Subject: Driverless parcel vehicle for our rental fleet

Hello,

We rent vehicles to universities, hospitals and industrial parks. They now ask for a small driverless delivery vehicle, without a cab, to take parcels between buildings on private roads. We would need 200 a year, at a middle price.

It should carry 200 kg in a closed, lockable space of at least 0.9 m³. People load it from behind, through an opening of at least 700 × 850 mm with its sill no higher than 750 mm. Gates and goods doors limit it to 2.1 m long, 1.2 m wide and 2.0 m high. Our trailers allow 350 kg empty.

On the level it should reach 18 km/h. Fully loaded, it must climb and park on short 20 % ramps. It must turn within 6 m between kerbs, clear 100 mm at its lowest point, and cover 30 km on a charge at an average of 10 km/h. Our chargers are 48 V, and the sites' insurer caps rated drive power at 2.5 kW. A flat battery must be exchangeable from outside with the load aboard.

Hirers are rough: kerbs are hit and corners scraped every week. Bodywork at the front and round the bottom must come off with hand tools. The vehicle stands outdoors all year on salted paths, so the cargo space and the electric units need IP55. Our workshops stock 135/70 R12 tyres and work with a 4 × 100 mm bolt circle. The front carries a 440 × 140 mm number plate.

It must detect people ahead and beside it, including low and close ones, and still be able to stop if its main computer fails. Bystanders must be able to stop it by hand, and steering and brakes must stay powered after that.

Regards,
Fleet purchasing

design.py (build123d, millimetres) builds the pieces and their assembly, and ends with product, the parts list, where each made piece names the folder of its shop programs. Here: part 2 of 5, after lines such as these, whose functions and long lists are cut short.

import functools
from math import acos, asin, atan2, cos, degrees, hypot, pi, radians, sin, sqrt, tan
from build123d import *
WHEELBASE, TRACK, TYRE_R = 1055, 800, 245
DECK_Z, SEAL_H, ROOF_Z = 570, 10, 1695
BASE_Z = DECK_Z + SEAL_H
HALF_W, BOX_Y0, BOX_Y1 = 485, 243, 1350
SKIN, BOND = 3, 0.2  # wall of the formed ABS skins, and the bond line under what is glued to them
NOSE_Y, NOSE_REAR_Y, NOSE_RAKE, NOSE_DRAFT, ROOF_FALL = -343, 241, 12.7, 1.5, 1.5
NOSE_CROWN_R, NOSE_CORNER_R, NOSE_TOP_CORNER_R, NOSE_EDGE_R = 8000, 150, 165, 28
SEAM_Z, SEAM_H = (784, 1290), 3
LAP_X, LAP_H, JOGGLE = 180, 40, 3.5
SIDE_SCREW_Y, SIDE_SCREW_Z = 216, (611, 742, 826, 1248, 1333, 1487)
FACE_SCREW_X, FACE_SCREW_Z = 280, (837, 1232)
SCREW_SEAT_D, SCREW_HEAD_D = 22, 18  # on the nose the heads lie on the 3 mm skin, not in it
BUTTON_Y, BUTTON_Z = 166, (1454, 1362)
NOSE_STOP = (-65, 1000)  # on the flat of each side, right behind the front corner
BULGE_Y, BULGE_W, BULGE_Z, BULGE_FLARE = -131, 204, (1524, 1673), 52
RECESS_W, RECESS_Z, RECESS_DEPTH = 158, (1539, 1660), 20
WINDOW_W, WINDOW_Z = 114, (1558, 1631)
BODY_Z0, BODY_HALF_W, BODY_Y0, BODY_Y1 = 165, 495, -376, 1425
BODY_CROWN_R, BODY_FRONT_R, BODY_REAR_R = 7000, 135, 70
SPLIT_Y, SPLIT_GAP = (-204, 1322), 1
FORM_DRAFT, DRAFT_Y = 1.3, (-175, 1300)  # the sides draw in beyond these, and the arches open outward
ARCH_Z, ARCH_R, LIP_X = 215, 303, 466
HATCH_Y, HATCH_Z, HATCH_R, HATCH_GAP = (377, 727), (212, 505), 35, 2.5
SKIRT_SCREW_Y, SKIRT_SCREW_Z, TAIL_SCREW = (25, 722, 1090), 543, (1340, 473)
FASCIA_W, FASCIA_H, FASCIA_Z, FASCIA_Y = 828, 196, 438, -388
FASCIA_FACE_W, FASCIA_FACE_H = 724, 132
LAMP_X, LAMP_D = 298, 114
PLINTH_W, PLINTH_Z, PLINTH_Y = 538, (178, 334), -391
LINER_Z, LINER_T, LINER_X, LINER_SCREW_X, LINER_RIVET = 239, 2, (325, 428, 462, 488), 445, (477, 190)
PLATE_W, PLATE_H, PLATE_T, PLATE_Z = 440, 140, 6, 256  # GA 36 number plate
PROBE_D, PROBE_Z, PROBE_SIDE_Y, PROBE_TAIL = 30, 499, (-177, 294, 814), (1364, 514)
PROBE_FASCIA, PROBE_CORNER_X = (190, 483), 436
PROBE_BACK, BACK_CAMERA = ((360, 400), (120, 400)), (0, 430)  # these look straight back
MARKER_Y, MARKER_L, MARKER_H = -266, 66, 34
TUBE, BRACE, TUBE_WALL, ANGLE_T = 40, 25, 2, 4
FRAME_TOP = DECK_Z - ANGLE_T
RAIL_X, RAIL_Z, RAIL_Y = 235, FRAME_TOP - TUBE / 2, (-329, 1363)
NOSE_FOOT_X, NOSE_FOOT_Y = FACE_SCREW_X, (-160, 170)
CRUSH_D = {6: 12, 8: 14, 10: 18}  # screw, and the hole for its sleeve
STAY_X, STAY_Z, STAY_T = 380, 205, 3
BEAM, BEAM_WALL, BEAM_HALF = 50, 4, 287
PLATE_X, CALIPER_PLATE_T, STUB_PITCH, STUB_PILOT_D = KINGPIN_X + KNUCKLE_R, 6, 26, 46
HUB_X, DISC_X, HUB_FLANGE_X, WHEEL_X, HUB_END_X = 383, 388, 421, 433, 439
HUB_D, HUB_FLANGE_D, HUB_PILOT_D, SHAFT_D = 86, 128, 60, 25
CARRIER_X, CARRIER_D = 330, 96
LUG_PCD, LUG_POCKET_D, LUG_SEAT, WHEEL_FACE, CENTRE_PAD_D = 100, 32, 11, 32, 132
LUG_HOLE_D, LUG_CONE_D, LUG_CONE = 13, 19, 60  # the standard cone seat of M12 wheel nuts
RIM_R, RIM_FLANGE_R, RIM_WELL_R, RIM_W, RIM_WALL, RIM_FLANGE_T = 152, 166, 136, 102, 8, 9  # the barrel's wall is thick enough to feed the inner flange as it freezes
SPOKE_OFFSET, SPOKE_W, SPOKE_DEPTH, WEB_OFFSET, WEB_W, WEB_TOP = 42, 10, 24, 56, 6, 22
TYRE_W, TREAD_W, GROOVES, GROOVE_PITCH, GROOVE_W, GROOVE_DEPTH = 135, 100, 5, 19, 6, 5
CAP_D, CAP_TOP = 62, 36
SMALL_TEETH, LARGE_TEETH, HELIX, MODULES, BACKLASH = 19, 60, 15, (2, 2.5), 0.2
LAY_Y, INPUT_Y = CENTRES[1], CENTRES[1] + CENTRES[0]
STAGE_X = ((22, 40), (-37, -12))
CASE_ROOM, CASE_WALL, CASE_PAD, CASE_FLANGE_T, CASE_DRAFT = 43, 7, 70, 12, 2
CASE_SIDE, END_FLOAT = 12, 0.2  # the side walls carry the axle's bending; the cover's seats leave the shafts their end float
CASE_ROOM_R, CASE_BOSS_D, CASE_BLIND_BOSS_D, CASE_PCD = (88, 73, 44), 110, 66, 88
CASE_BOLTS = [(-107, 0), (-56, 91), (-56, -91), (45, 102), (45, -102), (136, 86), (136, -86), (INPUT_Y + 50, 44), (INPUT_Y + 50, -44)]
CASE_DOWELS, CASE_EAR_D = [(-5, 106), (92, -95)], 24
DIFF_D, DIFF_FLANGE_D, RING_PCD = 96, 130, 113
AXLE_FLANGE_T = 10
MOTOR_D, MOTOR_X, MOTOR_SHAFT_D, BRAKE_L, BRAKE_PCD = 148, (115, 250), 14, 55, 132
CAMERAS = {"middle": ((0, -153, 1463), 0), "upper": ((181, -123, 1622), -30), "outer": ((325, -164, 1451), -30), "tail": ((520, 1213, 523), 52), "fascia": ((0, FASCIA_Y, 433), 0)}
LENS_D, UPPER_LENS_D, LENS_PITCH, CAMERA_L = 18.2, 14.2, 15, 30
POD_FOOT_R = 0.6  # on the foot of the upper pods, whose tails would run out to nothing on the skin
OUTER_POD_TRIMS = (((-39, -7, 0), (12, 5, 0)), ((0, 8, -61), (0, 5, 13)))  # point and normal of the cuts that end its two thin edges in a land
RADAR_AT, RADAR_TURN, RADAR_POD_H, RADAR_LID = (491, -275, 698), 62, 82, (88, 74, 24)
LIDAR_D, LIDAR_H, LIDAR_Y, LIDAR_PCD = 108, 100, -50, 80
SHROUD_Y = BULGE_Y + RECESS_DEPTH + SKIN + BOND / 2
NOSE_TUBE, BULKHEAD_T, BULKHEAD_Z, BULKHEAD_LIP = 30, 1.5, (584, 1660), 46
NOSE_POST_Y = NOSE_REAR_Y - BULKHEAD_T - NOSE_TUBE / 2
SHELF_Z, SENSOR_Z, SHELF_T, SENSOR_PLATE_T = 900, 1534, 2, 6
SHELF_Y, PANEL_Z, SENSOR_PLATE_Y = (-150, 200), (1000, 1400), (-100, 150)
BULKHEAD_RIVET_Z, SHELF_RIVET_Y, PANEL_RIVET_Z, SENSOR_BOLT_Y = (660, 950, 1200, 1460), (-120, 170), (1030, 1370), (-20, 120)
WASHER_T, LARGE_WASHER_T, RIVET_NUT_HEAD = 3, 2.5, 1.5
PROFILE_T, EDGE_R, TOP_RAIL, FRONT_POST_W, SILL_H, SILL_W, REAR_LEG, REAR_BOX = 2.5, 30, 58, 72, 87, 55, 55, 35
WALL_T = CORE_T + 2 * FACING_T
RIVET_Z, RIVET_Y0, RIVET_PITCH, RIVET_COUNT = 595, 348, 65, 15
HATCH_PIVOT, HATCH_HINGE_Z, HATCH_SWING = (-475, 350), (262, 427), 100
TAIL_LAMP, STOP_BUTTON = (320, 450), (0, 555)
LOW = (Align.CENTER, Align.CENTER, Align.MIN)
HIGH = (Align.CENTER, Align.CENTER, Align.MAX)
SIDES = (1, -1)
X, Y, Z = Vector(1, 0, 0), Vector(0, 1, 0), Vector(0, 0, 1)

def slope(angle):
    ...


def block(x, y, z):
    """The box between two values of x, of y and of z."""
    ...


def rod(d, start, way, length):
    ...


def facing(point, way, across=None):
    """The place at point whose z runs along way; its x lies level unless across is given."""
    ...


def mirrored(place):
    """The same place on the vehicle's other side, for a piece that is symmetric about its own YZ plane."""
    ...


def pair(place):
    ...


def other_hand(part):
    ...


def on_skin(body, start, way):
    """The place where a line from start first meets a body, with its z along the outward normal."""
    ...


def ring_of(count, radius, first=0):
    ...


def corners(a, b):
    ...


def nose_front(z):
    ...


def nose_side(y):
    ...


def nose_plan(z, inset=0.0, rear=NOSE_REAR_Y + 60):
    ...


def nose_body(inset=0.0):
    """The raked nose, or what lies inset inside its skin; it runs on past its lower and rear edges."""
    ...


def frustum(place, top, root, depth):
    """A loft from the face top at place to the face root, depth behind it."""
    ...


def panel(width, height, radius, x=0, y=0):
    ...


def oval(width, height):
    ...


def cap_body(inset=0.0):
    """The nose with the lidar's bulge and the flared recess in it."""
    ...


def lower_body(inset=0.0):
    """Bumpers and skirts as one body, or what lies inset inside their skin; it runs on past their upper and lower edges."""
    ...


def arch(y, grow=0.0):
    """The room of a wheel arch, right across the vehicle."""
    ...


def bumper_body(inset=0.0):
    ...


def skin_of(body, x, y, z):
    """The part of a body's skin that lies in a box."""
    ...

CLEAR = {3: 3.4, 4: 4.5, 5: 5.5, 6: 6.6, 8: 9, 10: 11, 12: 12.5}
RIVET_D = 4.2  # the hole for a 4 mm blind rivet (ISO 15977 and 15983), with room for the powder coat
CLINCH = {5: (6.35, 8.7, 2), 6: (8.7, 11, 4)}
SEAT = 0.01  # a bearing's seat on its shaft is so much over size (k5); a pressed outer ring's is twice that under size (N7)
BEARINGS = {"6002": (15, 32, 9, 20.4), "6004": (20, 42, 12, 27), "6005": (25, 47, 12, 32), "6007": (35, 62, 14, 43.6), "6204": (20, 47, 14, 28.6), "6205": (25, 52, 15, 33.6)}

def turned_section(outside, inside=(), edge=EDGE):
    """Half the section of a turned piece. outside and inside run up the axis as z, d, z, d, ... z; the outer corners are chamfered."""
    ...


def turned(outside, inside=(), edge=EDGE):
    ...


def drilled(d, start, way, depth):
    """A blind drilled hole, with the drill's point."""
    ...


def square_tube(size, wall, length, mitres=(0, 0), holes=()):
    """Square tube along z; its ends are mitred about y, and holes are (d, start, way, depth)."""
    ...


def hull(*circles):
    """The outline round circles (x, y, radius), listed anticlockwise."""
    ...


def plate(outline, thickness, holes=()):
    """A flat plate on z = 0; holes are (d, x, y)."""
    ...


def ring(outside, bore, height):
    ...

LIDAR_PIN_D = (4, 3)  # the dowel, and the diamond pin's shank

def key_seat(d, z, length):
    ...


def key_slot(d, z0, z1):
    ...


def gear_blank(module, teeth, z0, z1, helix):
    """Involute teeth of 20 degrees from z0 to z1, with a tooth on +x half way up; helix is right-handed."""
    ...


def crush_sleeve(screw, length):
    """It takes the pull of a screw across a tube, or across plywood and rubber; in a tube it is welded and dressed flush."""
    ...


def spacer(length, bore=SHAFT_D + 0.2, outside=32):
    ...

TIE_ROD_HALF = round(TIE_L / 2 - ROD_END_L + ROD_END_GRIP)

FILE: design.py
def make_tie_rod():
    thread = TIE_ROD_HALF - 24
    return turned((-TIE_ROD_HALF, 10, -thread, 7.5, 3 - thread, 14, thread - 3, 7.5, thread, 10, TIE_ROD_HALF))


# ======================================================================== Rear axle


def case_outline(grow):
    """The room for the gears, grown all round; x runs from the axle to the motor."""
    axle, lay, motor = ((x, 0, r + grow) for x, r in zip((0, LAY_Y, INPUT_Y), CASE_ROOM_R))
    return hull(axle, lay, motor, lay)


def case_flange(hand):
    with BuildSketch() as outline:
        add(case_outline(CASE_WALL + 8))
        with Locations(*((x, hand * y) for x, y in CASE_BOLTS + CASE_DOWELS)):
            Circle(CASE_EAR_D / 2)
        offset(amount=9)
        offset(amount=-9)
    return outline.sketch


def case_bosses(hand):
    """(x, diameter) of the bosses of the half that carries the motor (hand 1) or of the other one."""
    return [(0, CASE_BOSS_D), (LAY_Y, CASE_BLIND_BOSS_D), (INPUT_Y, CASE_BOSS_D if hand > 0 else CASE_BLIND_BOSS_D)]


def case_lump(hand, stock=0):
    """The outside of a case half, with stock on its joint face at z = 0 and on its bosses."""
    tall, lean = CASE_ROOM + CASE_SIDE, slope(CASE_DRAFT)
    with BuildPart() as half:
        extrude(case_flange(hand), amount=CASE_FLANGE_T, taper=CASE_DRAFT)
        if stock:
            extrude(case_flange(hand), amount=-stock, taper=CASE_DRAFT)
        add(frustum(Pos(0, 0, tall), case_outline(CASE_WALL - tall * lean), case_outline(CASE_WALL), tall))
        for x, d in case_bosses(hand):
            with Locations((x, 0, 0)):
                Cone(d / 2 + CASE_PAD * lean, d / 2 - stock * lean, CASE_PAD + stock, align=LOW)
    return half.part


def case_room():
    lean = slope(CASE_DRAFT)
    with BuildPart() as room:
        add(frustum(Pos(0, 0, CASE_ROOM), case_outline(-CASE_ROOM * lean), case_outline(0), CASE_ROOM))
        fillet(room.faces().sort_by(Axis.Z)[-1].edges(), 2)
    return room.part


def case_bores(hand):
    """(x, diameter, top) of the stepped bearing seats, from the inside out."""
    seat = lambda name, tight=0: (BEARINGS[name][1] - tight, CASE_ROOM + BEARINGS[name][2] + END_FLOAT * (hand < 0))
    return [(0, *seat("6007", 2 * SEAT)), (0, 54, seat("6007")[1] + 1), (0, 40, CASE_PAD), (LAY_Y, *seat("6204")), (LAY_Y, 38, seat("6204")[1] + 1.5),
            (INPUT_Y, *seat("6005")), (INPUT_Y, 40, CASE_PAD if hand > 0 else seat("6005")[1] + 1.5)]


OIL_PLUG = (52, -58)


def case_half(hand):
    with BuildPart() as half:
        add(case_lump(hand))
        add(case_room(), mode=Mode.SUBTRACT)
        for x, d, top in case_bores(hand):
            add(rod(d, (x, 0, CASE_ROOM - 1), Z, top - CASE_ROOM + 1), mode=Mode.SUBTRACT)
        add([rod(CLEAR[6] if hand < 0 else 6, (x, hand * y, 0), Z, CASE_FLANGE_T) for x, y in CASE_BOLTS], mode=Mode.SUBTRACT)
        add([rod(6 if hand > 0 else 6.03, (x, hand * y, 0), Z, CASE_FLANGE_T) for x, y in CASE_DOWELS], mode=Mode.SUBTRACT)
        pads = [x for x, d in case_bosses(hand) if d == CASE_BOSS_D]
        add([drilled(8, (x + u, v, CASE_PAD), -Z, 20) for x in pads for u, v in ring_of(4, CASE_PCD / 2)], mode=Mode.SUBTRACT)
        add(rod(12, (*OIL_PLUG, CASE_ROOM), Z, CASE_SIDE), mode=Mode.SUBTRACT)
    return half.part


def make_motor_case():
    return case_half(1)


def make_cover_case():
    return case_half(-1)


def gear_face(stage, wider=0):
    return STAGE_X[stage][0] - wider, STAGE_X[stage][1] + wider


INPUT_KEY_Z, LAY_KEY_Z, LAY_SEAT_D = 36, 28, 28
HANDS = {"input": HELIX, "wheel": -HELIX, "lay": -HELIX, "ring": HELIX}


def input_section():
    end, (low, high) = CASE_ROOM + BEARINGS["6005"][2], gear_face(0, 1)
    return (-end, 25 + SEAT, -CASE_ROOM, 31, low, 32, high, 31, CASE_ROOM, 25 + SEAT, end), (-end, MOTOR_SHAFT_D + 0.02, end)


def make_input_pinion():
    with BuildPart() as pinion:
        revolve(turned_section(*input_section()), Axis.Z)
        add(gear_blank(MODULES[0], SMALL_TEETH, *gear_face(0, 1), HANDS["input"]))
        add([rod(19, (0, 0, 15), -Z, 70), rod(MOTOR_SHAFT_D + 0.02, (0, 0, 15), Z, 40)], mode=Mode.SUBTRACT)
        add(key_slot(MOTOR_SHAFT_D, 14, 56), mode=Mode.SUBTRACT)
    return pinion.part


def lay_section():
    end, (low, high) = CASE_ROOM + BEARINGS["6204"][2], gear_face(1, 1)
    return (-end, 20 + SEAT, -CASE_ROOM, 27, low, 38, high, 36, 12, LAY_SEAT_D, CASE_ROOM - 0.3, 20 + SEAT, end)


def make_layshaft():
    with BuildPart() as shaft:
        revolve(turned_section(lay_section()), Axis.Z)
        add(gear_blank(MODULES[1], SMALL_TEETH, *gear_face(1, 1), HANDS["lay"]))
        add(key_seat(LAY_SEAT_D, LAY_KEY_Z, 25), mode=Mode.SUBTRACT)
    return shaft.part


def wheel_section():
    low, high = gear_face(0)
    return (12, 46, low, 100, high, 34, CASE_ROOM - 0.3), (12, LAY_SEAT_D - 0.02, CASE_ROOM - 0.3)


WHEEL_LIGHTENING = [(20, *at) for at in ring_of(6, 40, 30)]


def make_lay_wheel():
    with BuildPart() as wheel:
        revolve(turned_section(*wheel_section()), Axis.Z)
        add(gear_blank(MODULES[0], LARGE_TEETH, *gear_face(0), HANDS["wheel"]))
        add([rod(d, (x, y, 0), Z, 50) for d, x, y in [(LAY_SEAT_D - 0.02, 0, 0), *WHEEL_LIGHTENING]], mode=Mode.SUBTRACT)
        add(key_slot(LAY_SEAT_D, 0, 50), mode=Mode.SUBTRACT)
    return wheel.part


def make_ring_gear():
    low, high = gear_face(1)
    with BuildPart() as gear:
        add(gear_blank(MODULES[1], LARGE_TEETH, low, high, HANDS["ring"]))
        add([rod(d, (x, y, low), Z, high - low) for d, x, y in [(DIFF_D + 0.04, 0, 0), *((8, *at) for at in ring_of(6, RING_PCD / 2))]], mode=Mode.SUBTRACT)
    return gear.part


def make_differential():
    """The cage with its cross pin and its two bevel pinions."""
    face, end = gear_face(1)[1], CASE_ROOM + BEARINGS["6007"][2]
    with BuildPart() as cage:
        revolve(turned_section((-end, 35 + SEAT, -CASE_ROOM, 43, -40, DIFF_D, face, DIFF_FLANGE_D, face + 8, DIFF_D - 2, 19, 68, 41, 43, CASE_ROOM, 35 + SEAT, end),
                               (-end, SHAFT_D + 0.4, -38.1, 40.2, -18.1, 72, 15, 58, 18.1, 40.2, 38.1, SHAFT_D + 0.4, end)), Axis.Z)
        add([rod(CLEAR[8], (x, y, face), Z, 8) for x, y in ring_of(6, RING_PCD / 2)], mode=Mode.SUBTRACT)
        add(block((-24, 24), (-60, 60), (face + 9, 14)), mode=Mode.SUBTRACT)
        add(rod(12, (-44, 0, 0), X, 88))
        for side in SIDES:
            with Locations(facing((side * 22, 0, 0), side * X)):
                Cone(7.5, 11.8, 9, align=LOW)
    return cage.part


def make_side_gear():
    with BuildPart() as gear:
        with BuildSketch(Plane.XZ):
            Polygon((0, 8), (20, 8), (28, 12), (28, 14), (24, 18), (20, 18), (20, 38), (0, 38), align=None)
        revolve(axis=Axis.Z)
        with BuildSketch():
            Circle(SHAFT_D / 2 + 0.02)
            Rectangle(30, SHAFT_FLATS + 0.06, mode=Mode.INTERSECT)
        extrude(amount=40, mode=Mode.SUBTRACT)
    return gear.part


HALF_SHAFT_X, HUB_KEY, SHAFT_FLATS, FLATS_END = (8, HUB_END_X - 0.2), (410, 40), 19, 46


def make_half_shaft():
    with BuildPart() as shaft:
        add(rod(SHAFT_D, (0, 0, HALF_SHAFT_X[0]), Z, HALF_SHAFT_X[1] - HALF_SHAFT_X[0]))
        add(key_seat(SHAFT_D, *HUB_KEY), mode=Mode.SUBTRACT)
        with BuildSketch(Plane.YZ):
            with Locations(*((side * (SHAFT_FLATS / 2 + 10), 0) for side in SIDES)):
                Rectangle(20, 2 * FLATS_END)
        extrude(amount=SHAFT_D, both=True, mode=Mode.SUBTRACT)
        add(drilled(10, (0, 0, HALF_SHAFT_X[1]), -Z, 28), mode=Mode.SUBTRACT)
    return shaft.part


def make_shaft_collar():
    return spacer(16, SHAFT_D - 0.04, 33)


def make_shaft_spacer():
    return spacer(HUB_X - PLATE_X)


def make_end_washer():
    return spacer(5, CLEAR[10], 40)


def make_axle_tube():
    return square_tube(BEAM, BEAM_WALL, CARRIER_X - CASE_PAD - AXLE_FLANGE_T)


def make_axle_flange():
    with BuildPart() as flange:
        revolve(turned_section((CASE_PAD - 4, 39.95, CASE_PAD, CASE_BOSS_D - 2, CASE_PAD + AXLE_FLANGE_T), (CASE_PAD - 4, 34, CASE_PAD + AXLE_FLANGE_T)), Axis.Z)
        add([rod(CLEAR[8], (x, y, CASE_PAD), Z, AXLE_FLANGE_T) for x, y in ring_of(4, CASE_PCD / 2)], mode=Mode.SUBTRACT)
    return flange.part


def make_bearing_carrier():
    _, outside, width, _ = BEARINGS["6205"]
    with BuildPart() as carrier:
        revolve(turned_section((CARRIER_X, CARRIER_D, PLATE_X), (CARRIER_X, 44, PLATE_X - width, outside, PLATE_X)), Axis.Z)
        add([drilled(8, (x, y, PLATE_X), -Z, 19) for x, y in corners(STUB_PITCH, STUB_PITCH)], mode=Mode.SUBTRACT)
    return carrier.part


def make_motor_stator():
    front, back = MOTOR_X
    with BuildPart() as motor:
        revolve(turned_section((CASE_PAD - 4, 39.95, CASE_PAD, CASE_BOSS_D - 2, CASE_PAD + 10, 64, front, MOTOR_D, back), (CASE_PAD - 4, 20.1, front + 12, 81, back - 14, 20.1, back), edge=1), Axis.Z)
        with BuildSketch(Plane.XY.offset(front + 16)):
            with PolarLocations(MOTOR_D / 2, 24):
                Rectangle(14, 9)
        extrude(amount=back - front - 40, mode=Mode.SUBTRACT)
        add(block((-30, 30), (MOTOR_D / 2 - 10, MOTOR_D / 2 + 26), (front + 10, front + 70)))
        add([rod(CLEAR[8], (x, y, CASE_PAD), Z, 10) for x, y in ring_of(4, CASE_PCD / 2)], mode=Mode.SUBTRACT)
        add([drilled(6, (x, y, back), -Z, 14) for x, y in ring_of(3, BRAKE_PCD / 2)], mode=Mode.SUBTRACT)
    return motor.part


def make_motor_rotor():
    front, back = MOTOR_X
    with BuildPart() as rotor:
        revolve(turned_section((18, MOTOR_SHAFT_D, 58, 20, front + 12.1, 80, back - 14.1, 20, back + 26)), Axis.Z)
        add([key_seat(MOTOR_SHAFT_D, INPUT_KEY_Z, 25), key_seat(20, back + 13, 20)], mode=Mode.SUBTRACT)
    return rotor.part


def make_parking_brake():
    with BuildPart() as brake:
        revolve(turned_section((0, MOTOR_D, BRAKE_L), (0, 116, 12.2, 44, 30, 0, BRAKE_L), edge=1), Axis.Z)
        add([rod(CLEAR[6], (x, y, 0), Z, BRAKE_L) for x, y in ring_of(3, BRAKE_PCD / 2)], mode=Mode.SUBTRACT)
        add(rod(10, (0, MOTOR_D / 2 - 2, 30), Y, 60))  # hand release
    return brake.part


def make_brake_rotor():
    with BuildPart() as disc:
        revolve(turned_section((0.1, 114, 12, 40, 26), (0.1, 20.02, 26)), Axis.Z)
        add(key_slot(20, 0, 26), mode=Mode.SUBTRACT)
    return disc.part


# ======================================================================== Wheels

RIM_MID = TRACK / 2 - WHEEL_X
RIM_Z = (RIM_MID - RIM_W / 2, RIM_MID + RIM_W / 2)
VALVE_AT, VALVE_WAY = Vector((RIM_R + RIM_WELL_R) / 2, 0, RIM_Z[1] - 24), Vector(-1, 0, 2).normalized()  # square to the flank of the well
VALVE_HOLE, VALVE_SPOT = 8.8, (14, VALVE_AT + VALVE_WAY * 40, -VALVE_WAY, 35)


def rim_section():
    """Outside and inside of the rim's barrel, from the inner flange to the face."""
    inner, outer = RIM_Z
    well = [(RIM_R, inner + 38), (RIM_WELL_R, inner + 50), (RIM_WELL_R, outer - 28), (RIM_R, outer - 20)]
    outside = [(RIM_FLANGE_R, inner - RIM_FLANGE_T), (RIM_FLANGE_R, inner), (RIM_R, inner), *well, (RIM_R, outer), (RIM_FLANGE_R, outer), (RIM_FLANGE_R, WHEEL_FACE - 4), (RIM_FLANGE_R - 5, WHEEL_FACE)]
    seat, floor = RIM_R - RIM_WALL + 1, RIM_WELL_R - RIM_WALL
    inside = [(RIM_R, WHEEL_FACE), (seat + 1, outer), (seat, outer - 15), (floor, outer - 23), (floor, inner + 46), (seat, inner + 34), (seat + 1, inner - RIM_FLANGE_T)]
    return outside, inside


def wheel_casting(stock=0):
    """The rim and its lattice of spokes, with stock on the mounting face and the bead seats."""
    outside, inside = rim_section()
    outside = [(r + stock * (r == RIM_R), z) for r, z in outside]
    with BuildPart() as wheel:
        for first, offset, width, top in ((0, SPOKE_OFFSET, SPOKE_W, WHEEL_FACE), (45, WEB_OFFSET, WEB_W, WEB_TOP)):
            low = WHEEL_FACE - SPOKE_DEPTH
            for turn in range(first, 360, 90):
                with BuildSketch(Plane.XZ.rotated((0, 0, turn))):
                    with Locations((offset, low)):
                        Trapezoid(width + 2 * (top - low) * slope(3), top - low, 87, align=(Align.CENTER, Align.MIN))
                extrude(amount=RIM_FLANGE_R, both=True)
        Cylinder(RIM_R + 4, 100, mode=Mode.INTERSECT)
        with BuildSketch(Plane.XZ):
            Polygon(*outside[2:8], (RIM_FLANGE_R + 9, RIM_Z[1]), (RIM_FLANGE_R + 9, RIM_Z[0]), align=None)
        revolve(axis=Axis.Z, mode=Mode.SUBTRACT)
        with BuildSketch(Plane.XZ):
            Polygon(*outside, *inside, align=None)
        revolve(axis=Axis.Z)
        with Locations((0, 0, -stock)):
            Cone(CENTRE_PAD_D / 2 + (LUG_SEAT + stock) * slope(3), CENTRE_PAD_D / 2, LUG_SEAT + stock, align=LOW)
        with Locations((0, 0, LUG_SEAT)):
            Box(2 * SPOKE_OFFSET, 2 * SPOKE_OFFSET, WHEEL_FACE - LUG_SEAT, align=LOW)
    return wheel.part


def make_wheel():
    with BuildPart() as wheel:
        add(wheel_casting())
        Cylinder(HUB_PILOT_D / 2 + 0.05, 100, mode=Mode.SUBTRACT)
        for x, y in ring_of(4, LUG_PCD / 2):
            add(rod(LUG_POCKET_D, (x, y, LUG_SEAT), Z, WHEEL_FACE), mode=Mode.SUBTRACT)
            with Locations((x, y, LUG_SEAT)):
                CounterSinkHole(LUG_HOLE_D / 2, LUG_CONE_D / 2, LUG_SEAT, LUG_CONE)
        add([drilled(*VALVE_SPOT), rod(VALVE_HOLE, VALVE_AT - VALVE_WAY, VALVE_WAY, 10)], mode=Mode.SUBTRACT)
    return wheel.part


def make_wheel_stud():
    return rod(12, (0, 0, 0), -Z, 35)


WHEEL_NUT_BORE = (-4, 15)


def make_wheel_nut():
    """A closed nut with a cone under its hexagon; the rim of the wheel's seat lies on z = 0."""
    (low, top), shoulder = WHEEL_NUT_BORE, 2.6
    with BuildPart() as piece:
        with Locations((0, 0, low)):
            Cone(*(LUG_CONE_D / 2 + z * slope(LUG_CONE / 2) for z in (low, shoulder)), shoulder - low, align=LOW)
        with BuildSketch(Plane.XY.offset(shoulder)):
            RegularPolygon(9.5, 6, major_radius=False)
        extrude(amount=9)
        Cylinder(8.5, top + 0.5, align=LOW)
        with Locations((0, 0, top + 0.4)):
            Sphere(8.4)
        add(rod(12, (0, 0, low), Z, top - low), mode=Mode.SUBTRACT)
    return piece.part


def make_valve():
    return turned((-3, 14, 0, VALVE_HOLE + 0.4, 4, 10.4, 8, 8.6, 14, 6, 18, 8, 26), edge=0.3)


def make_tyre():
    """About its own middle plane."""
    bead, half, tread = RIM_W / 2, TYRE_W / 2, TREAD_W / 2
    with BuildPart() as tyre:
        with BuildSketch(Plane.XZ):
            with BuildLine():
                Polyline((RIM_R, bead - 12), (RIM_R, bead), (RIM_FLANGE_R + 0.5, bead), (RIM_FLANGE_R + 1, bead + 8))
                Spline((RIM_FLANGE_R + 1, bead + 8), (200, half), (230, half - 4), (TYRE_R - 2, tread), tangents=((1, 0.6), (0.3, -1)))
                ThreePointArc((TYRE_R - 2, tread), (TYRE_R - 0.5, tread / 2), (TYRE_R, 0))
                Line((TYRE_R, 0), (TYRE_R - 12, 0))
                Spline((TYRE_R - 12, 0), (TYRE_R - 15, tread - 5), (200, half - 7), (RIM_R, bead - 12), tangents=((0, 1), (-1, -0.4)))
            make_face()
            mirror(about=Plane.XZ)
            with Locations(*((TYRE_R, (k - (GROOVES - 1) / 2) * GROOVE_PITCH) for k in range(GROOVES))):
                Rectangle(2 * GROOVE_DEPTH + 2, GROOVE_W, mode=Mode.SUBTRACT)
        revolve(axis=Axis.Z)
    return tyre.part


def make_hub_cap():
    return turned((WHEEL_FACE - 12, HUB_PILOT_D + 0.19, WHEEL_FACE, CAP_D + 2, CAP_TOP), (WHEEL_FACE - 12, HUB_PILOT_D - 5, CAP_TOP - 3, 0, CAP_TOP), edge=1)


# ======================================================================== Nose skins and pods

ACROSS, BUTTON_HOLE = (-600, 600), 22.5
RAKE_NORMAL = Vector(0, -cos(radians(NOSE_RAKE)), sin(radians(NOSE_RAKE)))


def aimed(point, turn):
    """A place whose z looks ahead, turned to the left by turn; its y points up."""
    return facing(point, (sin(radians(turn)), -cos(radians(turn)), 0))


def into(place, d, depth, above=1):
    """A hole (d, start, way, depth) that runs into the face at place."""
    plane = Plane(place)
    return d, tuple(plane.origin + plane.z_dir * above), tuple(-plane.z_dir), depth + above


def on_nose_side(y, z):
    return aimed((nose_side(y), y, z), 90 - NOSE_DRAFT)


def nose_face_y(x, z):
    return nose_front(z) + NOSE_CROWN_R - sqrt(NOSE_CROWN_R**2 - x**2)


SIDE_SCREWS = [place for z in SIDE_SCREW_Z for place in pair(on_nose_side(SIDE_SCREW_Y, z))]
FACE_SCREWS = [place for z in FACE_SCREW_Z for place in pair(facing((FACE_SCREW_X, nose_face_y(FACE_SCREW_X, z), z), RAKE_NORMAL))]
BUTTONS = [mirrored(on_nose_side(BUTTON_Y, z)) for z in BUTTON_Z]
NOSE_STOPS = pair(on_nose_side(*NOSE_STOP))
CAMERA_AT = {name: aimed(*at) for name, at in CAMERAS.items()}
RADAR = aimed(RADAR_AT, RADAR_TURN)
NOSE_Z = {"band": (BASE_Z, SEAM_Z[0] - SEAM_H / 2), "middle": (SEAM_Z[0] + SEAM_H / 2, SEAM_Z[1] - SEAM_H / 2), "cap": (SEAM_Z[1] + SEAM_H / 2, ROOF_Z + 5)}


def camera_holes(place, play=1.8, depth=70):
    return [into(place, round(LENS_D + play, 2), depth), into(place * Pos(0, LENS_PITCH), round(UPPER_LENS_D + play, 2), depth)]


def nose_holes(name):
    low, high = NOSE_Z[name]
    screws = [place for place in SIDE_SCREWS + FACE_SCREWS if low < place.position.Z < high]
    holes = [into(place, CLEAR[6], 6) for place in screws]
    if name == "band":
        holes += [into(place, 14, 90) for place in pair(RADAR)]
    if name == "middle":
        holes += [into(place, BUTTON_HOLE, 6) for place in NOSE_STOPS]
    if name == "cap":
        holes += [into(place, BUTTON_HOLE, 6) for place in BUTTONS]
        holes += [hole for place in (CAMERA_AT["middle"], *pair(CAMERA_AT["upper"]), *pair(CAMERA_AT["outer"])) for hole in camera_holes(place)]
    return holes


def nose_panel(name, body, lap=0):
    with BuildPart() as skin:
        add(skin_of(body, ACROSS, (NOSE_Y - 20, NOSE_REAR_Y), (NOSE_Z[name][0], NOSE_Z[name][1] + lap)))
        add([rod(*hole) for hole in nose_holes(name)], mode=Mode.SUBTRACT)
    return skin.part


def band_body(inset=0.0):
    """The nose, joggled for the tongue that backs the panel's lower edge."""
    half, step = LAP_X + 25 + inset, NOSE_Z["band"][1] - 2 - 0.6 * inset
    inside = Solid.make_loft([nose_plan(step + rise, inset + min(rise, JOGGLE)) for rise in (-2, JOGGLE, 200)], ruled=True)
    with BuildPart() as band:
        add(nose_body(inset))
        add(block((-half, half), (NOSE_Y - 20, 0), (step - 1, step + 150)) - inside, mode=Mode.SUBTRACT)
    return band.part


def lidar_window():
    return panel(WINDOW_W, WINDOW_Z[1] - WINDOW_Z[0], 6)


def make_nose_band():
    with BuildPart() as band:
        add(nose_panel("band", band_body, LAP_H))
        add([block((side * LAP_X, side * 600), (NOSE_Y - 20, BOX_Y0), (NOSE_Z["band"][1], ROOF_Z)) for side in SIDES], mode=Mode.SUBTRACT)
    return band.part


def make_nose_panel():
    return nose_panel("middle", nose_body)


def make_nose_cap():
    with BuildPart() as cap:
        add(nose_panel("cap", cap_body))
        extrude(facing((0, BULGE_Y, sum(WINDOW_Z) / 2), -Y) * lidar_window(), amount=-40, mode=Mode.SUBTRACT)
    return cap.part


def nose_strip(z, thickness, proud, width):
    """A rubber strip that follows the nose's outline at z."""
    with BuildPart() as strip:
        with BuildSketch():
            add(Pos(0, 0, -z) * Face(nose_plan(z, -proud, NOSE_REAR_Y)))
            add(Pos(0, 0, -z) * Face(nose_plan(z, width - proud)), mode=Mode.SUBTRACT)
        extrude(amount=thickness, dir=Z)
    return strip.part


NOSE_SEAL_H = 14  # as sold; the nose presses it down to SEAL_H


def make_nose_seal():
    return nose_strip(BASE_Z, NOSE_SEAL_H, 1, 8)


def make_lower_seam_strip():
    return nose_strip(SEAM_Z[0], SEAM_H, 0, SKIN)


def make_upper_seam_strip():
    return nose_strip(SEAM_Z[1], SEAM_H, 0, SKIN)


def visor():
    """The brow over a camera, which stands on the camera's face."""
    with BuildPart() as brow:
        with BuildSketch():
            with Locations((0, LENS_PITCH - 2)):
                Ellipse(19, 15)
                with Locations((0, -1)):
                    Ellipse(14, 11.5, mode=Mode.SUBTRACT)
                Rectangle(40, 20, align=(Align.CENTER, Align.MIN), mode=Mode.INTERSECT)
        extrude(amount=8)
    return brow.part


def camera_pod(name, face, root, depth, body):
    """A fairing from a camera's face back to the skin that it is bonded to, about the lens."""
    with BuildPart() as pod:
        add(frustum(Pos(), panel(*face), panel(*root), depth))
        fillet(pod.faces().sort_by(Axis.Z)[-1].edges(), 3)
        add(visor())
        add(CAMERA_AT[name].inverse() * body(-BOND), mode=Mode.SUBTRACT)
        add([rod(*hole) for hole in camera_holes(Pos(), 0.3)], mode=Mode.SUBTRACT)
    return pod.part


def make_middle_pod():
    return camera_pod("middle", (48, 62, 6, 0, 7), (60, 92, 10, 0, 13), 30, nose_body)


def make_left_upper_pod():
    with BuildPart() as pod:
        add(camera_pod("upper", (44, 58, 12, 2, 4), (100, 68, 32, 14, 3), 74, nose_body))
        fillet(pod.faces().sort_by(SortBy.AREA)[-1].outer_wire().edges(), POD_FOOT_R)
        add(up(-1) * visor())  # its root fills the gap over the face's rounded edge
        extrude(hull((0, 0, LENS_D / 2 + 0.15), (0, LENS_PITCH, UPPER_LENS_D / 2 + 0.15)), amount=74, dir=-Z, mode=Mode.SUBTRACT)  # one slot for both lenses
    return pod.part


def make_right_upper_pod():
    return other_hand(make_left_upper_pod())


def make_left_outer_pod():
    with BuildPart() as pod:
        with BuildSketch():
            Polygon((-52, -34), (27, -15), (27, 29), (-52, 46), align=None)
            fillet(vertices(), 6)
        with BuildSketch(Plane.XY.offset(-84)):
            Polygon((-56, -40), (32, -30), (32, 42), (-56, 50), align=None)
            fillet(vertices(), 9)
        loft(ruled=True)
        fillet(pod.faces().sort_by(Axis.Z)[-1].edges(), 3)
        add(visor())
        add(CAMERA_AT["outer"].inverse() * nose_body(-BOND), mode=Mode.SUBTRACT)
        for point, normal in OUTER_POD_TRIMS:
            split(bisect_by=Plane(point, z_dir=normal), keep=Keep.TOP)
        add([rod(*hole) for hole in camera_holes(Pos(), 0.3)], mode=Mode.SUBTRACT)
    return pod.part


def make_right_outer_pod():
    return other_hand(make_left_outer_pod())


def make_left_tail_pod():
    return camera_pod("tail", (104, 52, 8, -26, 8), (150, 58, 10, -3, 9), 92, lower_body)


def make_right_tail_pod():
    return other_hand(make_left_tail_pod())


def make_fascia_visor():
    return visor()


def make_camera():
    with BuildPart() as camera:
        for d, y in ((LENS_D, 0), (UPPER_LENS_D, LENS_PITCH)):
            add(Pos(0, y) * turned((-CAMERA_L, d, 2.5), (-CAMERA_L, 0, 1.5, d - 5, 2.5)))
    return camera.part


RADAR_SIZE, RADAR_ROOM = (62, 46, 16), (72, 56, 20)


def make_left_radar_pod():
    half = RADAR_LID[0] / 2 + 3
    with BuildPart() as pod:
        with BuildSketch(Plane.XZ):
            Polygon((half, 0), (-half, 0), (-half - 42, -58), (-half - 28, -125), (half + 4, -125), align=None)
        extrude(amount=RADAR_POD_H / 2, both=True)
        fillet([edge for edge in pod.edges() if edge.center().Z > -124 and not (abs(edge.center().Z) < 0.01)], 11)
        chamfer(pod.faces().sort_by(Axis.Z)[-1].edges(), 1)
        add(rod(14, (half - 2, 6, -14), X, 8))
        add(RADAR.inverse() * nose_body(-BOND), mode=Mode.SUBTRACT)
        extrude(panel(*RADAR_ROOM[:2], 5), amount=-RADAR_ROOM[2], mode=Mode.SUBTRACT)
        Cylinder(6, 100, align=HIGH, mode=Mode.SUBTRACT)
    return pod.part


def make_right_radar_pod():
    return other_hand(make_left_radar_pod())


def make_radar_lid():
    width, height, rise = RADAR_LID
    with BuildPart() as lid:
        add(frustum(Pos(0, 0, rise), panel(width - 8, height - 26, 6), panel(width, height, 9), rise - 1.5))
        extrude(panel(width, height, 9), amount=1.5)
        fillet(lid.faces().sort_by(Axis.Z)[-1].edges(), 4)
        extrude(panel(RADAR_ROOM[0] - 0.6, RADAR_ROOM[1] - 0.6, 4.7), amount=-3)
        add(frustum(Pos(0, 0, rise - 3), panel(RADAR_ROOM[0] - 6, height - 32, 3), panel(RADAR_ROOM[0] - 5, RADAR_ROOM[1] - 5, 3), rise), mode=Mode.SUBTRACT)
    return lid.part


def make_radar():
    with BuildPart() as radar:
        extrude(panel(*RADAR_SIZE[:2], 4), amount=RADAR_SIZE[2])
    return radar.part


def make_lidar_shroud():
    """Closes the window round the lidar, but for a gap of 1; it stands on the skin's inside"""
    depth = LIDAR_Y - SHROUD_Y
    with BuildPart() as shroud:
        extrude(panel(WINDOW_W + 6, WINDOW_Z[1] - WINDOW_Z[0] + 6, 9), amount=depth)
        extrude(lidar_window(), amount=depth - 3, mode=Mode.SUBTRACT)
        add(rod(LIDAR_D + 2, (0, -LIDAR_H, depth), Y, 2 * LIDAR_H), mode=Mode.SUBTRACT)
    return shroud.part


def make_lidar_brow():
    """The bar across the top of the lidar's recess, which sheds the rain; it lies on the recess's floor."""
    with BuildPart() as brow:
        with BuildSketch(Plane.XZ):
            Polygon((-WINDOW_W / 2 - 3, 0), (WINDOW_W / 2 + 3, 0), (WINDOW_W / 2 + 15, RECESS_DEPTH - 3), (-WINDOW_W / 2 - 15, RECESS_DEPTH - 3), align=None)
        extrude(amount=-9)
        fillet(brow.edges().group_by(Axis.Z)[-1], 3)
    return brow.part


# ======================================================================== Bumpers and skirts

BODY_Z = (BODY_Z0, DECK_Z)
LAMPS = pair(aimed((LAMP_X, FASCIA_Y, FASCIA_Z - 2), 0))
LAMP_BODY_D, LAMP_PCD, LAMP_WAY_D = 82, 99, 124
FASCIA_PROBES = pair(aimed((PROBE_FASCIA[0], FASCIA_Y, PROBE_FASCIA[1]), 0))
PROBE_HOLE, MARKER_HOLE = 20.5, 14.5
PLATE_SLOTS = corners(125, PLATE_H / 2 - 14)


@functools.cache
def skin_places():
    """Where the probes, lamps and buttons sit on the lower body; of pairs, the left one."""
    side = lambda y, z: on_skin(lower_body(), (600, y, z), -X)
    back = lambda x, z: on_skin(lower_body(), (x, 1600, z), -Y)
    return {"corner probe": on_skin(lower_body(), (PROBE_CORNER_X, -600, PROBE_Z), Y), "side probes": [side(y, PROBE_Z) for y in PROBE_SIDE_Y], "tail probe": side(*PROBE_TAIL),
            "marker": side(MARKER_Y, PROBE_Z - 1), "tail lamp": back(*TAIL_LAMP), "stop": back(*STOP_BUTTON),
            "back probes": [back(*spot) for spot in PROBE_BACK], "back camera": back(*BACK_CAMERA)}


def front_bumper_holes():
    at = skin_places()
    holes = [into(place, PROBE_HOLE, 6) for place in pair(at["corner probe"])] + [into(place, MARKER_HOLE, 6) for place in pair(at["marker"])]
    return holes + [into(place, 24, 30) for place in FASCIA_PROBES] + camera_holes(CAMERA_AT["fascia"], depth=30)


def make_front_bumper():
    with BuildPart() as bumper:
        add(skin_of(bumper_body, ACROSS, (PLINTH_Y - 10, SPLIT_Y[0] - SPLIT_GAP / 2), BODY_Z))
        add([arch(0), *(rod(*hole) for hole in front_bumper_holes() + [into(place, LAMP_WAY_D, 45) for place in LAMPS])], mode=Mode.SUBTRACT)
    return bumper.part


def rear_bumper_holes():
    at = skin_places()
    holes = [into(place, PROBE_HOLE, 6) for place in pair(at["tail probe"])] + [into(place, MARKER_HOLE, 6) for place in pair(at["tail lamp"])]
    holes += [into(place, PROBE_HOLE, 6) for left in at["back probes"] for place in pair(left)] + camera_holes(at["back camera"], 0.3, 5)
    return holes + [into(at["stop"], BUTTON_HOLE, 6), *(into(place, SCREW_SEAT_D, 14) for place in pair(aimed((BODY_HALF_W, *TAIL_SCREW), 90)))]


def make_rear_bumper():
    with BuildPart() as bumper:
        add(skin_of(lower_body, ACROSS, (SPLIT_Y[1] + SPLIT_GAP / 2, BODY_Y1 + 10), BODY_Z))
        add([arch(WHEELBASE), *(rod(*hole) for hole in rear_bumper_holes())], mode=Mode.SUBTRACT)
    return bumper.part


def lip_r(x):
    return ARCH_R - (LINER_X[3] - x) * slope(FORM_DRAFT)


def flared_arch(y, grow):
    with BuildPart() as room:
        for x in (LIP_X - 35, BODY_HALF_W + 5):
            with BuildSketch(Plane.YZ.offset(x)):
                with Locations((y, ARCH_Z - 100)):
                    SlotCenterToCenter(200, 2 * (lip_r(x) + grow), rotation=90)
        loft(ruled=True)
    return room.part

@functools.cache
def skirt_body(inset=0.0):
    """The left side of the lower body, with the arches turned in."""
    with BuildPart() as side:
        add(lower_body(inset) & block((LIP_X - 30, 600), (SPLIT_Y[0] - 20, SPLIT_Y[1] + 6), (BODY_Z0 - 10, DECK_Z + 10)))
        add([flared_arch(y, inset) for y in (0, WHEELBASE)], mode=Mode.SUBTRACT)
        in_arch = lambda p: any(abs(hypot(p.Y - y, max(p.Z - ARCH_Z, 0)) - lip_r(p.X) - inset) < 0.01 for y in (0, WHEELBASE))
        fillet([edge for edge in side.edges() if all(in_arch(edge @ t) and (edge @ t).X > LIP_X + 12 for t in (0, 0.5, 1))], 6 - inset)
    return side.part


def skirt_holes():
    """Of the left skirt."""
    holes = [into(place, PROBE_HOLE, 6) for place in skin_places()["side probes"]] + camera_holes(CAMERA_AT["tail"])
    holes += [into(aimed((BODY_HALF_W, y, SKIRT_SCREW_Z), 90), SCREW_SEAT_D, 18) for y in SKIRT_SCREW_Y]
    return holes + [into(place, RIVET_D, 5) for place in LINER_RIVETS + [on_arch(y, angle) for y, angles in LIP_HOLES for angle in angles]]


def on_arch(y, angle, z=ARCH_Z):
    """A place on the turned-in edge of a left wheel arch, so many degrees up from its rear end."""
    way = Vector(0, cos(radians(angle)), sin(radians(angle)))
    return facing(Vector(LINER_RIVET[0], y, z) + way * lip_r(LINER_RIVET[0]), -way, X)


LIP_HOLES = ((0, (14, 38)), (WHEELBASE, (142, 166)))
LINER_RIVETS = [on_arch(y, angle, LINER_RIVET[1]) * Pos(0, 0, 0.1) for y, angle in ((0, 0), (WHEELBASE, 180))]
HATCH_AT = aimed((-BODY_HALF_W, sum(HATCH_Y) / 2, sum(HATCH_Z) / 2), -90)


def hatch_outline(gap):
    return panel(HATCH_Y[1] - HATCH_Y[0] - 2 * gap, HATCH_Z[1] - HATCH_Z[0] - 2 * gap, HATCH_R - gap)


@functools.cache
def make_left_skirt():
    with BuildPart() as skirt:
        add(skin_of(skirt_body, (LIP_X, 600), (SPLIT_Y[0] + SPLIT_GAP / 2, SPLIT_Y[1] - SPLIT_GAP / 2), BODY_Z))
        add([rod(*hole) for hole in skirt_holes()], mode=Mode.SUBTRACT)
    return skirt.part


def make_right_skirt():
    with BuildPart() as skirt:
        add(other_hand(make_left_skirt()))
        extrude(HATCH_AT * hatch_outline(0), amount=10, both=True, mode=Mode.SUBTRACT)
    return skirt.part


def make_hatch():
    return plate(hatch_outline(HATCH_GAP), SKIN)


HATCH_REACH, NECK_R, NECK_W, HATCH_PIN_D = HATCH_PIVOT[0] + BODY_HALF_W - SKIN, (46, 56), 28, 5


def make_gooseneck():
    """About its pin; the leg meets the skirt when the hatch is wide open."""
    lean = 90 + degrees(asin(HATCH_REACH / NECK_R[1]) - asin(5 / NECK_R[1])) - HATCH_SWING
    with BuildPart() as neck:
        with BuildSketch():
            Circle(NECK_R[1])
            Circle(NECK_R[0], mode=Mode.SUBTRACT)
            Polygon((0, 0), *ring_of(1, 80, lean), (80, 80), (-HATCH_REACH, 80), (-HATCH_REACH, 20), align=None, mode=Mode.INTERSECT)
            Rectangle(sqrt(NECK_R[1] ** 2 - 25), 10, rotation=lean, align=(Align.MIN, Align.CENTER))
            Circle(8)
            with Locations((-HATCH_REACH, 42)):
                Rectangle(5, 48, align=Align.MIN)
            Circle(HATCH_PIN_D / 2 + 0.15, mode=Mode.SUBTRACT)
        extrude(amount=NECK_W)
    return neck.part


def make_hinge_block():
    with BuildPart() as fork:
        with BuildSketch(Plane.XY.offset(-8)):
            add(hull((0, 0, 8), (-HATCH_REACH + BOND / 2, 16, 0), (-HATCH_REACH + BOND / 2, -24, 0)))
            Circle(HATCH_PIN_D / 2, mode=Mode.SUBTRACT)
        extrude(amount=NECK_W + 16)
        add(block((4 - HATCH_REACH, 10), (-30, 30), (-0.3, NECK_W + 0.3)), mode=Mode.SUBTRACT)
    return fork.part


def make_spring_pin():
    """ISO 8752, 5 x 40."""
    length = NECK_W + 12
    with BuildPart() as roll:
        Cylinder(HATCH_PIN_D / 2, length, align=HIGH)
        chamfer(roll.edges().filter_by(GeomType.CIRCLE), 1, 0.5)
        Cylinder(HATCH_PIN_D / 2 - 1, length, align=HIGH, mode=Mode.SUBTRACT)
        Box(0.6, HATCH_PIN_D, length, align=(Align.CENTER, Align.MAX, Align.MAX), mode=Mode.SUBTRACT)
    return roll.part


def make_push_latch():
    """Its foot lies on z = 0, and its magnet looks down at x = -22."""
    with BuildPart() as latch:
        add([block((0, 18), (-16, 16), (BOND / 2, 20)), block((-32, 0), (-9, 9), (5, 20)), rod(12, (-22, 0, 1.5), Z, 3.5)])
    return latch.part


def make_striker():
    return plate(Face(Wire.make_circle(9)), 1.5)


def make_left_tail_lip():
    """Carries the rear arch's turned-in edge on round the bumper."""
    with BuildPart() as lip:
        add(lower_body(SKIN + BOND) & block((LINER_X[1] + 1, 600), (SPLIT_Y[1] + 4, BODY_Y1), (BODY_Z0, 352)))
        add(arch(WHEELBASE, SKIN - 0.4), mode=Mode.INTERSECT)
        add(arch(WHEELBASE), mode=Mode.SUBTRACT)
    return lip.part


def make_right_tail_lip():
    return other_hand(make_left_tail_lip())


LINER_R, LINER_STEP = ARCH_R + SKIN, 23


def make_liner():
    """Of the front left and rear right arches, about the middle of its curve: its ear is at +y."""
    inner, narrow, wide, ear = LINER_X
    leg = LINER_Z - BODY_Z0
    with BuildPart() as liner:
        with BuildSketch(Plane.YZ.offset(inner)):
            with Locations((0, -100)):
                SlotCenterToCenter(200, 2 * (LINER_R + LINER_T), rotation=90)
                SlotCenterToCenter(200, 2 * LINER_R, rotation=90, mode=Mode.SUBTRACT)
            with Locations((0, -leg)):
                Rectangle(800, 500, align=(Align.CENTER, Align.MIN), mode=Mode.INTERSECT)
        extrude(amount=ear - inner)
        add(block((wide, ear), (-400, 400), (-10, 400)), mode=Mode.SUBTRACT)
        with BuildSketch(Plane.YZ.offset(narrow)):
            Polygon((0, 0), *ring_of(1, 400, 180 - LINER_STEP), (-400, -leg), (0, -leg), align=None)
        extrude(amount=ear - narrow, mode=Mode.SUBTRACT)
        add([rod(CLEAR[6], (LINER_SCREW_X, 0, LINER_R - 1), Z, 5), rod(RIVET_D, (LINER_RIVET[0], LINER_R - 1, LINER_RIVET[1] - LINER_Z), Y, 5)], mode=Mode.SUBTRACT)
        add(rod(RIVET_D, (STAY_X, 1 - LINER_R, STAY_Z - LINER_Z), -Y, 5), mode=Mode.SUBTRACT)
    return liner.part


def make_other_liner():
    return other_hand(make_liner())


def make_liner_spacer():
    return ring(14, CLEAR[6], FRAME_TOP - LINER_Z - LINER_R - LINER_T)


def screw_cup(length):
    return turned((0, SCREW_SEAT_D - 0.2, length), (0, CLEAR[6], 4, SCREW_SEAT_D - 4, length), edge=0)


def make_screw_cup():
    return screw_cup(23.5)


def make_short_screw_cup():
    return screw_cup(20.5)


BOSS_L = RAIL_Y[0] - PLINTH_Y - SKIN - BOND / 2


def make_bumper_boss():
    with BuildPart() as boss:
        revolve(turned_section((0, 24, BOSS_L - 3, 40, BOSS_L)), Axis.Z)
        add(drilled(6, (0, 0, 0), Z, 20), mode=Mode.SUBTRACT)
    return boss.part


@functools.cache
def fascia_body(inset=0.0):
    """The bumper's face with the fascia's flange and raised field on it."""
    run, depth = 1.55, 40
    edge = 2 * inset * (hypot(1, run) - run)
    with BuildPart() as field:
        add(frustum(aimed((0, FASCIA_Y + inset, FASCIA_Z), 0), *(oval(FASCIA_FACE_W + 8 - edge + grow, FASCIA_FACE_H + 8 - edge + grow) for grow in (0, 2 * run * depth)), depth))
        fillet(field.faces().sort_by(Axis.Y)[0].edges(), 12 - inset)
        add(lower_body(inset - SKIN - BOND) & block((-460, 460), (-420, -300), (FASCIA_Z - 125, FASCIA_Z + 125)))
    return field.part


def fascia_holes():
    screws = [into(place * Pos(*at), CLEAR[4], 5) for place in LAMPS for at in ring_of(3, LAMP_PCD / 2, 90)]
    return screws + [into(place, PROBE_HOLE, 5) for place in FASCIA_PROBES] + camera_holes(CAMERA_AT["fascia"], 0.3, 5)


def make_fascia():
    with BuildPart() as fascia:
        extrude(aimed((0, FASCIA_Y - 5, FASCIA_Z), 0) * oval(FASCIA_W, FASCIA_H), amount=-75)
        add(fascia_body(), mode=Mode.INTERSECT)
        add([fascia_body(SKIN), *(rod(*hole) for hole in fascia_holes() + [into(place, LAMP_BODY_D + 1, 5) for place in LAMPS])], mode=Mode.SUBTRACT)
    return fascia.part


def make_number_plate():
    with BuildPart() as sign:
        extrude(panel(PLATE_W, PLATE_H, 10), amount=PLATE_T)
        extrude(Pos(0, 0, PLATE_T) * panel(PLATE_W - 10, PLATE_H - 10, 6), amount=-1, mode=Mode.SUBTRACT)
        with BuildSketch(Plane.XY.offset(PLATE_T)):
            with Locations(*PLATE_SLOTS):
                SlotOverall(24, 8)
        extrude(amount=-2, mode=Mode.SUBTRACT)
    return sign.part


def make_headlamp():
    with BuildPart() as lamp:
        revolve(turned_section((-48, 60, -34, LAMP_BODY_D, 0, LAMP_D, 8), (-48, 0, -10, LAMP_BODY_D - 6, 2, LAMP_D - 24, 7, LAMP_D - 14, 8), edge=0.3), Axis.Z)
        add([rod(4, (x, y, 0), Z, 6) for x, y in ring_of(3, LAMP_PCD / 2, 90)], mode=Mode.SUBTRACT)
    return lamp.part


def make_lamp_optic():
    """The ring light, and the two projector lenses with the bar between them."""
    with BuildPart() as optic:
        add(Pos(0, 0, 8) * ring(LAMP_D - 2, LAMP_D - 16, 2))
        with Locations((0, 21, -6), (0, -21, -6)):
            Sphere(16.5)
        add([block((-50, 50), (-3, 3), (7.2, 9)), block((-12, 12), (-6, 6), (-10, 8))])
        add(block((-60, 60), (-60, 60), (-40, -10)), mode=Mode.SUBTRACT)
        add(Pos(0, 0, 7) * ring(LAMP_D, LAMP_D - 14.2, 1), mode=Mode.SUBTRACT)
    return optic.part


def make_probe():
    return turned((-22, PROBE_HOLE - 0.3, 0, PROBE_D, 2.5), (-22, 0, 1.7, 18, 2.5))


def small_lamp(length, height, rise, back_r=0):
    with BuildPart() as lamp:
        extrude(Pos(0, 0, -8) * oval(length, height), amount=rise + 8)
        fillet(lamp.edges().group_by(Axis.Z)[-1], 5)
        add(rod(2 * back_r, (0, -height, -back_r), Y, 2 * height) if back_r else block((-length, length), (-height, height), (-8, 0)), mode=Mode.SUBTRACT)
        add(rod(MARKER_HOLE - 0.3, (0, 0, 1), -Z, 17))
    return lamp.part


def make_marker():
    return small_lamp(MARKER_L, MARKER_H, 4, BODY_FRONT_R + 30)


def make_tail_lamp():
    return small_lamp(130, 50, 14)


def make_panel_button():
    return turned((-34, 22, 0, 30, 2), (-34, 0, 1.2, 23, 2))


def make_stop_button():
    with BuildPart() as button:
        revolve(turned_section((-47, 22, 0, 29.5, 11, 22, 20, 40, 39)), Axis.Z)
        fillet(button.edges().group_by(Axis.Z)[-1], 0.3)
    return button.part


def panel_nut(d):
    with BuildPart() as piece:
        with BuildSketch():
            RegularPolygon(d / 2 + 2, 6, major_radius=False)
            Circle(d / 2, mode=Mode.SUBTRACT)
        extrude(amount=4)
    return piece.part


def panel_screw(length):
    with BuildPart() as screw:
        revolve(turned_section((-length, 6, 0, SCREW_HEAD_D, 1.5)), Axis.Z)
        with BuildSketch(Plane.XY.offset(1.5)):
            RegularPolygon(1.5, 6, major_radius=False)
        extrude(amount=-2.5, mode=Mode.SUBTRACT)
    return screw.part


@functools.cache
def blind_rivet(grip):
    """Of 4 mm, as set."""
    with BuildPart() as rivet:
        with BuildSketch(Plane.XZ):
            with BuildLine():
                Polyline((4.2, 0.6), (4.2, 0), (2, 0), (2, -grip), (2.9, -grip - 1), (2.2, -grip - 4), (0, -grip - 4), (0, 0.5), (1.2, 0.5), (1.2, 1.7))
                ThreePointArc((1.2, 1.7), (2.7, 1.4), (4.2, 0.6))
            make_face()
        revolve(axis=Axis.Z)
    return rivet.part


@functools.cache
def snap_rivet(grip):
    """A split nylon clip that is pressed in by thumb and levered out again"""
    with BuildPart() as clip:
        with BuildSketch(Plane.XZ):
            with BuildLine():
                Polyline((4.2, 0.5), (4.2, 0), (2, 0), (2, -grip), (2.5, -grip - 0.3), (1.6, -grip - 4), (0, -grip - 4), (0, 1.5))
                TangentArc((0, 1.5), (4.2, 0.5), tangent=(1, 0))
            make_face()
        revolve(axis=Axis.Z)
        Box(1.2, 6, grip + 4, align=HIGH, mode=Mode.SUBTRACT)
    return clip.part


# ======================================================================== Nose frame

FRONT_POST_BACK = SKIN + WASHER_T + RIVET_NUT_HEAD + NOSE_TUBE / 2
RAKE_COS = cos(radians(NOSE_RAKE))
FRONT_POST_Z = (FRAME_TOP + NOSE_TUBE, SENSOR_Z - NOSE_TUBE)
NOSE_BACK_Y = NOSE_POST_Y + NOSE_TUBE / 2


def front_post_y(z, behind=0):
    """The middle of a front post at a height, or what lies square behind it."""
    return nose_face_y(NOSE_FOOT_X, z) + (FRONT_POST_BACK + behind) / RAKE_COS


def nose_tube(name):
    """(length, mitres, holes) of the nose frame's tubes; level ones run forward from their rear ends, with x up."""
    top, half = (NOSE_TUBE / 2, 0), NOSE_TUBE / 2
    down = lambda d, ys, rear, depth: [(d, (*top, rear - y), (-1, 0, 0), depth) for y in ys]
    if name == "runner":
        return round(NOSE_BACK_Y - front_post_y(FRONT_POST_Z[0], -half)) + 1, (0, 0), down(CRUSH_D[10], NOSE_FOOT_Y, NOSE_BACK_Y, NOSE_TUBE)
    if name == "top runner":
        return NOSE_BACK_Y - front_post_y(SENSOR_Z - half, -half), (0, -NOSE_RAKE), down(CRUSH_D[6], SENSOR_BOLT_Y, NOSE_BACK_Y, NOSE_TUBE)
    if name == "bearer":
        rear = NOSE_POST_Y - half
        return rear - front_post_y(SHELF_Z - half, half), (0, -NOSE_RAKE), down(RIVET_D, SHELF_RIVET_Y, rear, 3)
    if name == "rear post":
        holes = [(RIVET_D, (0, way * half, z - FRONT_POST_Z[0]), (0, -way, 0), 3) for way, run in ((1, BULKHEAD_RIVET_Z), (-1, PANEL_RIVET_Z)) for z in run]
        return FRONT_POST_Z[1] - FRONT_POST_Z[0], (0, 0), holes
    if name == "front post":
        run = [(z - FRONT_POST_BACK * RAKE_NORMAL.Z - FRONT_POST_Z[0]) / RAKE_COS for z in FACE_SCREW_Z]
        return (FRONT_POST_Z[1] - FRONT_POST_Z[0]) / RAKE_COS, (-NOSE_RAKE, -NOSE_RAKE), [(9, (half, 0, z), (-1, 0, 0), 3) for z in run]
    return 2 * NOSE_FOOT_X - NOSE_TUBE, (0, 0), []


def make_runner():
    return square_tube(NOSE_TUBE, TUBE_WALL, *nose_tube("runner"))


def make_runner_sleeve():
    return crush_sleeve(10, NOSE_TUBE)


def make_top_runner_sleeve():
    return crush_sleeve(6, NOSE_TUBE)


def make_top_runner():
    return square_tube(NOSE_TUBE, TUBE_WALL, *nose_tube("top runner"))


def make_shelf_bearer():
    return square_tube(NOSE_TUBE, TUBE_WALL, *nose_tube("bearer"))


def make_rear_nose_post():
    return square_tube(NOSE_TUBE, TUBE_WALL, *nose_tube("rear post"))


def make_front_nose_post():
    return square_tube(NOSE_TUBE, TUBE_WALL, *nose_tube("front post"))


def make_nose_tie():
    return square_tube(NOSE_TUBE, TUBE_WALL, *nose_tube("tie"))


BULKHEAD_AT = aimed((0, NOSE_REAR_Y, sum(BULKHEAD_Z) / 2), 0)
BULKHEAD_H, BULKHEAD_HALF = BULKHEAD_Z[1] - BULKHEAD_Z[0], HALF_W - SKIN
BULKHEAD_RIVETS = [(side * NOSE_FOOT_X, z - sum(BULKHEAD_Z) / 2) for side in SIDES for z in BULKHEAD_RIVET_Z]


def make_bulkhead():
    """The nose's rear wall, on z = 0, with a lip along each side for the skins."""
    lean, outer = radians(NOSE_DRAFT), 2 * BULKHEAD_T
    tip = Vector(BULKHEAD_HALF - BULKHEAD_LIP * sin(lean), BULKHEAD_LIP * cos(lean))
    inner = tip - Vector(cos(lean), sin(lean)) * BULKHEAD_T
    corner = Vector(inner.X + (inner.Y - BULKHEAD_T) * tan(lean), BULKHEAD_T)
    half = [Vector(BULKHEAD_HALF, 0), tip, inner, corner]
    with BuildPart() as wall:
        with BuildSketch(Plane.XZ) as section:
            Polygon(*half, *(Vector(-p.X, p.Y) for p in half[::-1]), align=None)
            fillet(section.vertices().group_by(Axis.Y)[0], outer)
            fillet([v for v in section.vertices() if abs(v.Y - BULKHEAD_T) < 0.001], outer - BULKHEAD_T)
        extrude(amount=BULKHEAD_H / 2, both=True)
        add([rod(RIVET_D, (x, y, 0), Z, BULKHEAD_T) for x, y in BULKHEAD_RIVETS], mode=Mode.SUBTRACT)
        add([rod(*into(BULKHEAD_AT.inverse() * place, CLINCH[6][0], 8)) for place in SIDE_SCREWS], mode=Mode.SUBTRACT)
    return wall.part


DECK_W = 2 * NOSE_FOOT_X + NOSE_TUBE


def make_shelf():
    holes = [(RIVET_D, side * NOSE_FOOT_X, y) for side in SIDES for y in SHELF_RIVET_Y]
    return plate(panel(DECK_W, SHELF_Y[1] - SHELF_Y[0], 10, 0, sum(SHELF_Y) / 2), SHELF_T, holes + unit_holes("shelf"))


def make_equipment_panel():
    holes = [(RIVET_D, side * NOSE_FOOT_X, z) for side in SIDES for z in PANEL_RIVET_Z]
    return plate(panel(DECK_W, PANEL_Z[1] - PANEL_Z[0], 10, 0, sum(PANEL_Z) / 2), SHELF_T, holes + unit_holes("panel"))


LIDAR_HOLES, LIDAR_PINS = [(x, LIDAR_Y + y) for x, y in ring_of(3, LIDAR_PCD / 2, 90)], [(side * 34, LIDAR_Y + 12) for side in SIDES]
SENSOR_BOLTS = [(side * NOSE_FOOT_X, y) for side in SIDES for y in SENSOR_BOLT_Y]
SENSOR_WAY = (36, 0, 90)


def sensor_plate_outline():
    return panel(DECK_W, SENSOR_PLATE_Y[1] - SENSOR_PLATE_Y[0], 12, 0, sum(SENSOR_PLATE_Y) / 2)


def make_sensor_plate():
    holes = [(CLEAR[6], *at) for at in SENSOR_BOLTS] + [(CLEAR[5], *at) for at in LIDAR_HOLES] + [(d, *at) for d, at in zip(LIDAR_PIN_D, LIDAR_PINS)]
    return plate(sensor_plate_outline(), SENSOR_PLATE_T, [*holes, SENSOR_WAY, *unit_holes("sensor plate")])


def make_lidar():
    with BuildPart() as lidar:
        revolve(turned_section((0, LIDAR_D - 8, 14, LIDAR_D, LIDAR_H - 8, LIDAR_D - 6, LIDAR_H), edge=1), Axis.Z)
        add(rod(12, (0, 40, 8), Y, 24))
        add([rod(5, (x, y - LIDAR_Y, 0), Z, 10) for x, y in LIDAR_HOLES] + [rod(4.05, (x, y - LIDAR_Y, 0), Z, 7) for x, y in LIDAR_PINS], mode=Mode.SUBTRACT)
    return lidar.part


# ======================================================================== Cargo box

REAR_JOINT_Y = BOX_Y1 - REAR_BOX
WALL_X = HALF_W - PROFILE_T
FLOOR_Z = BASE_Z + PROFILE_T
CEILING_Z = ROOF_Z - PROFILE_T - WALL_T
SILL_Y = (BOX_Y0 + FRONT_POST_W, BOX_Y1 - REAR_LEG)
RIVET_Y = [RIVET_Y0 + k * RIVET_PITCH for k in range(RIVET_COUNT)]
FRONT_POST_D = 50
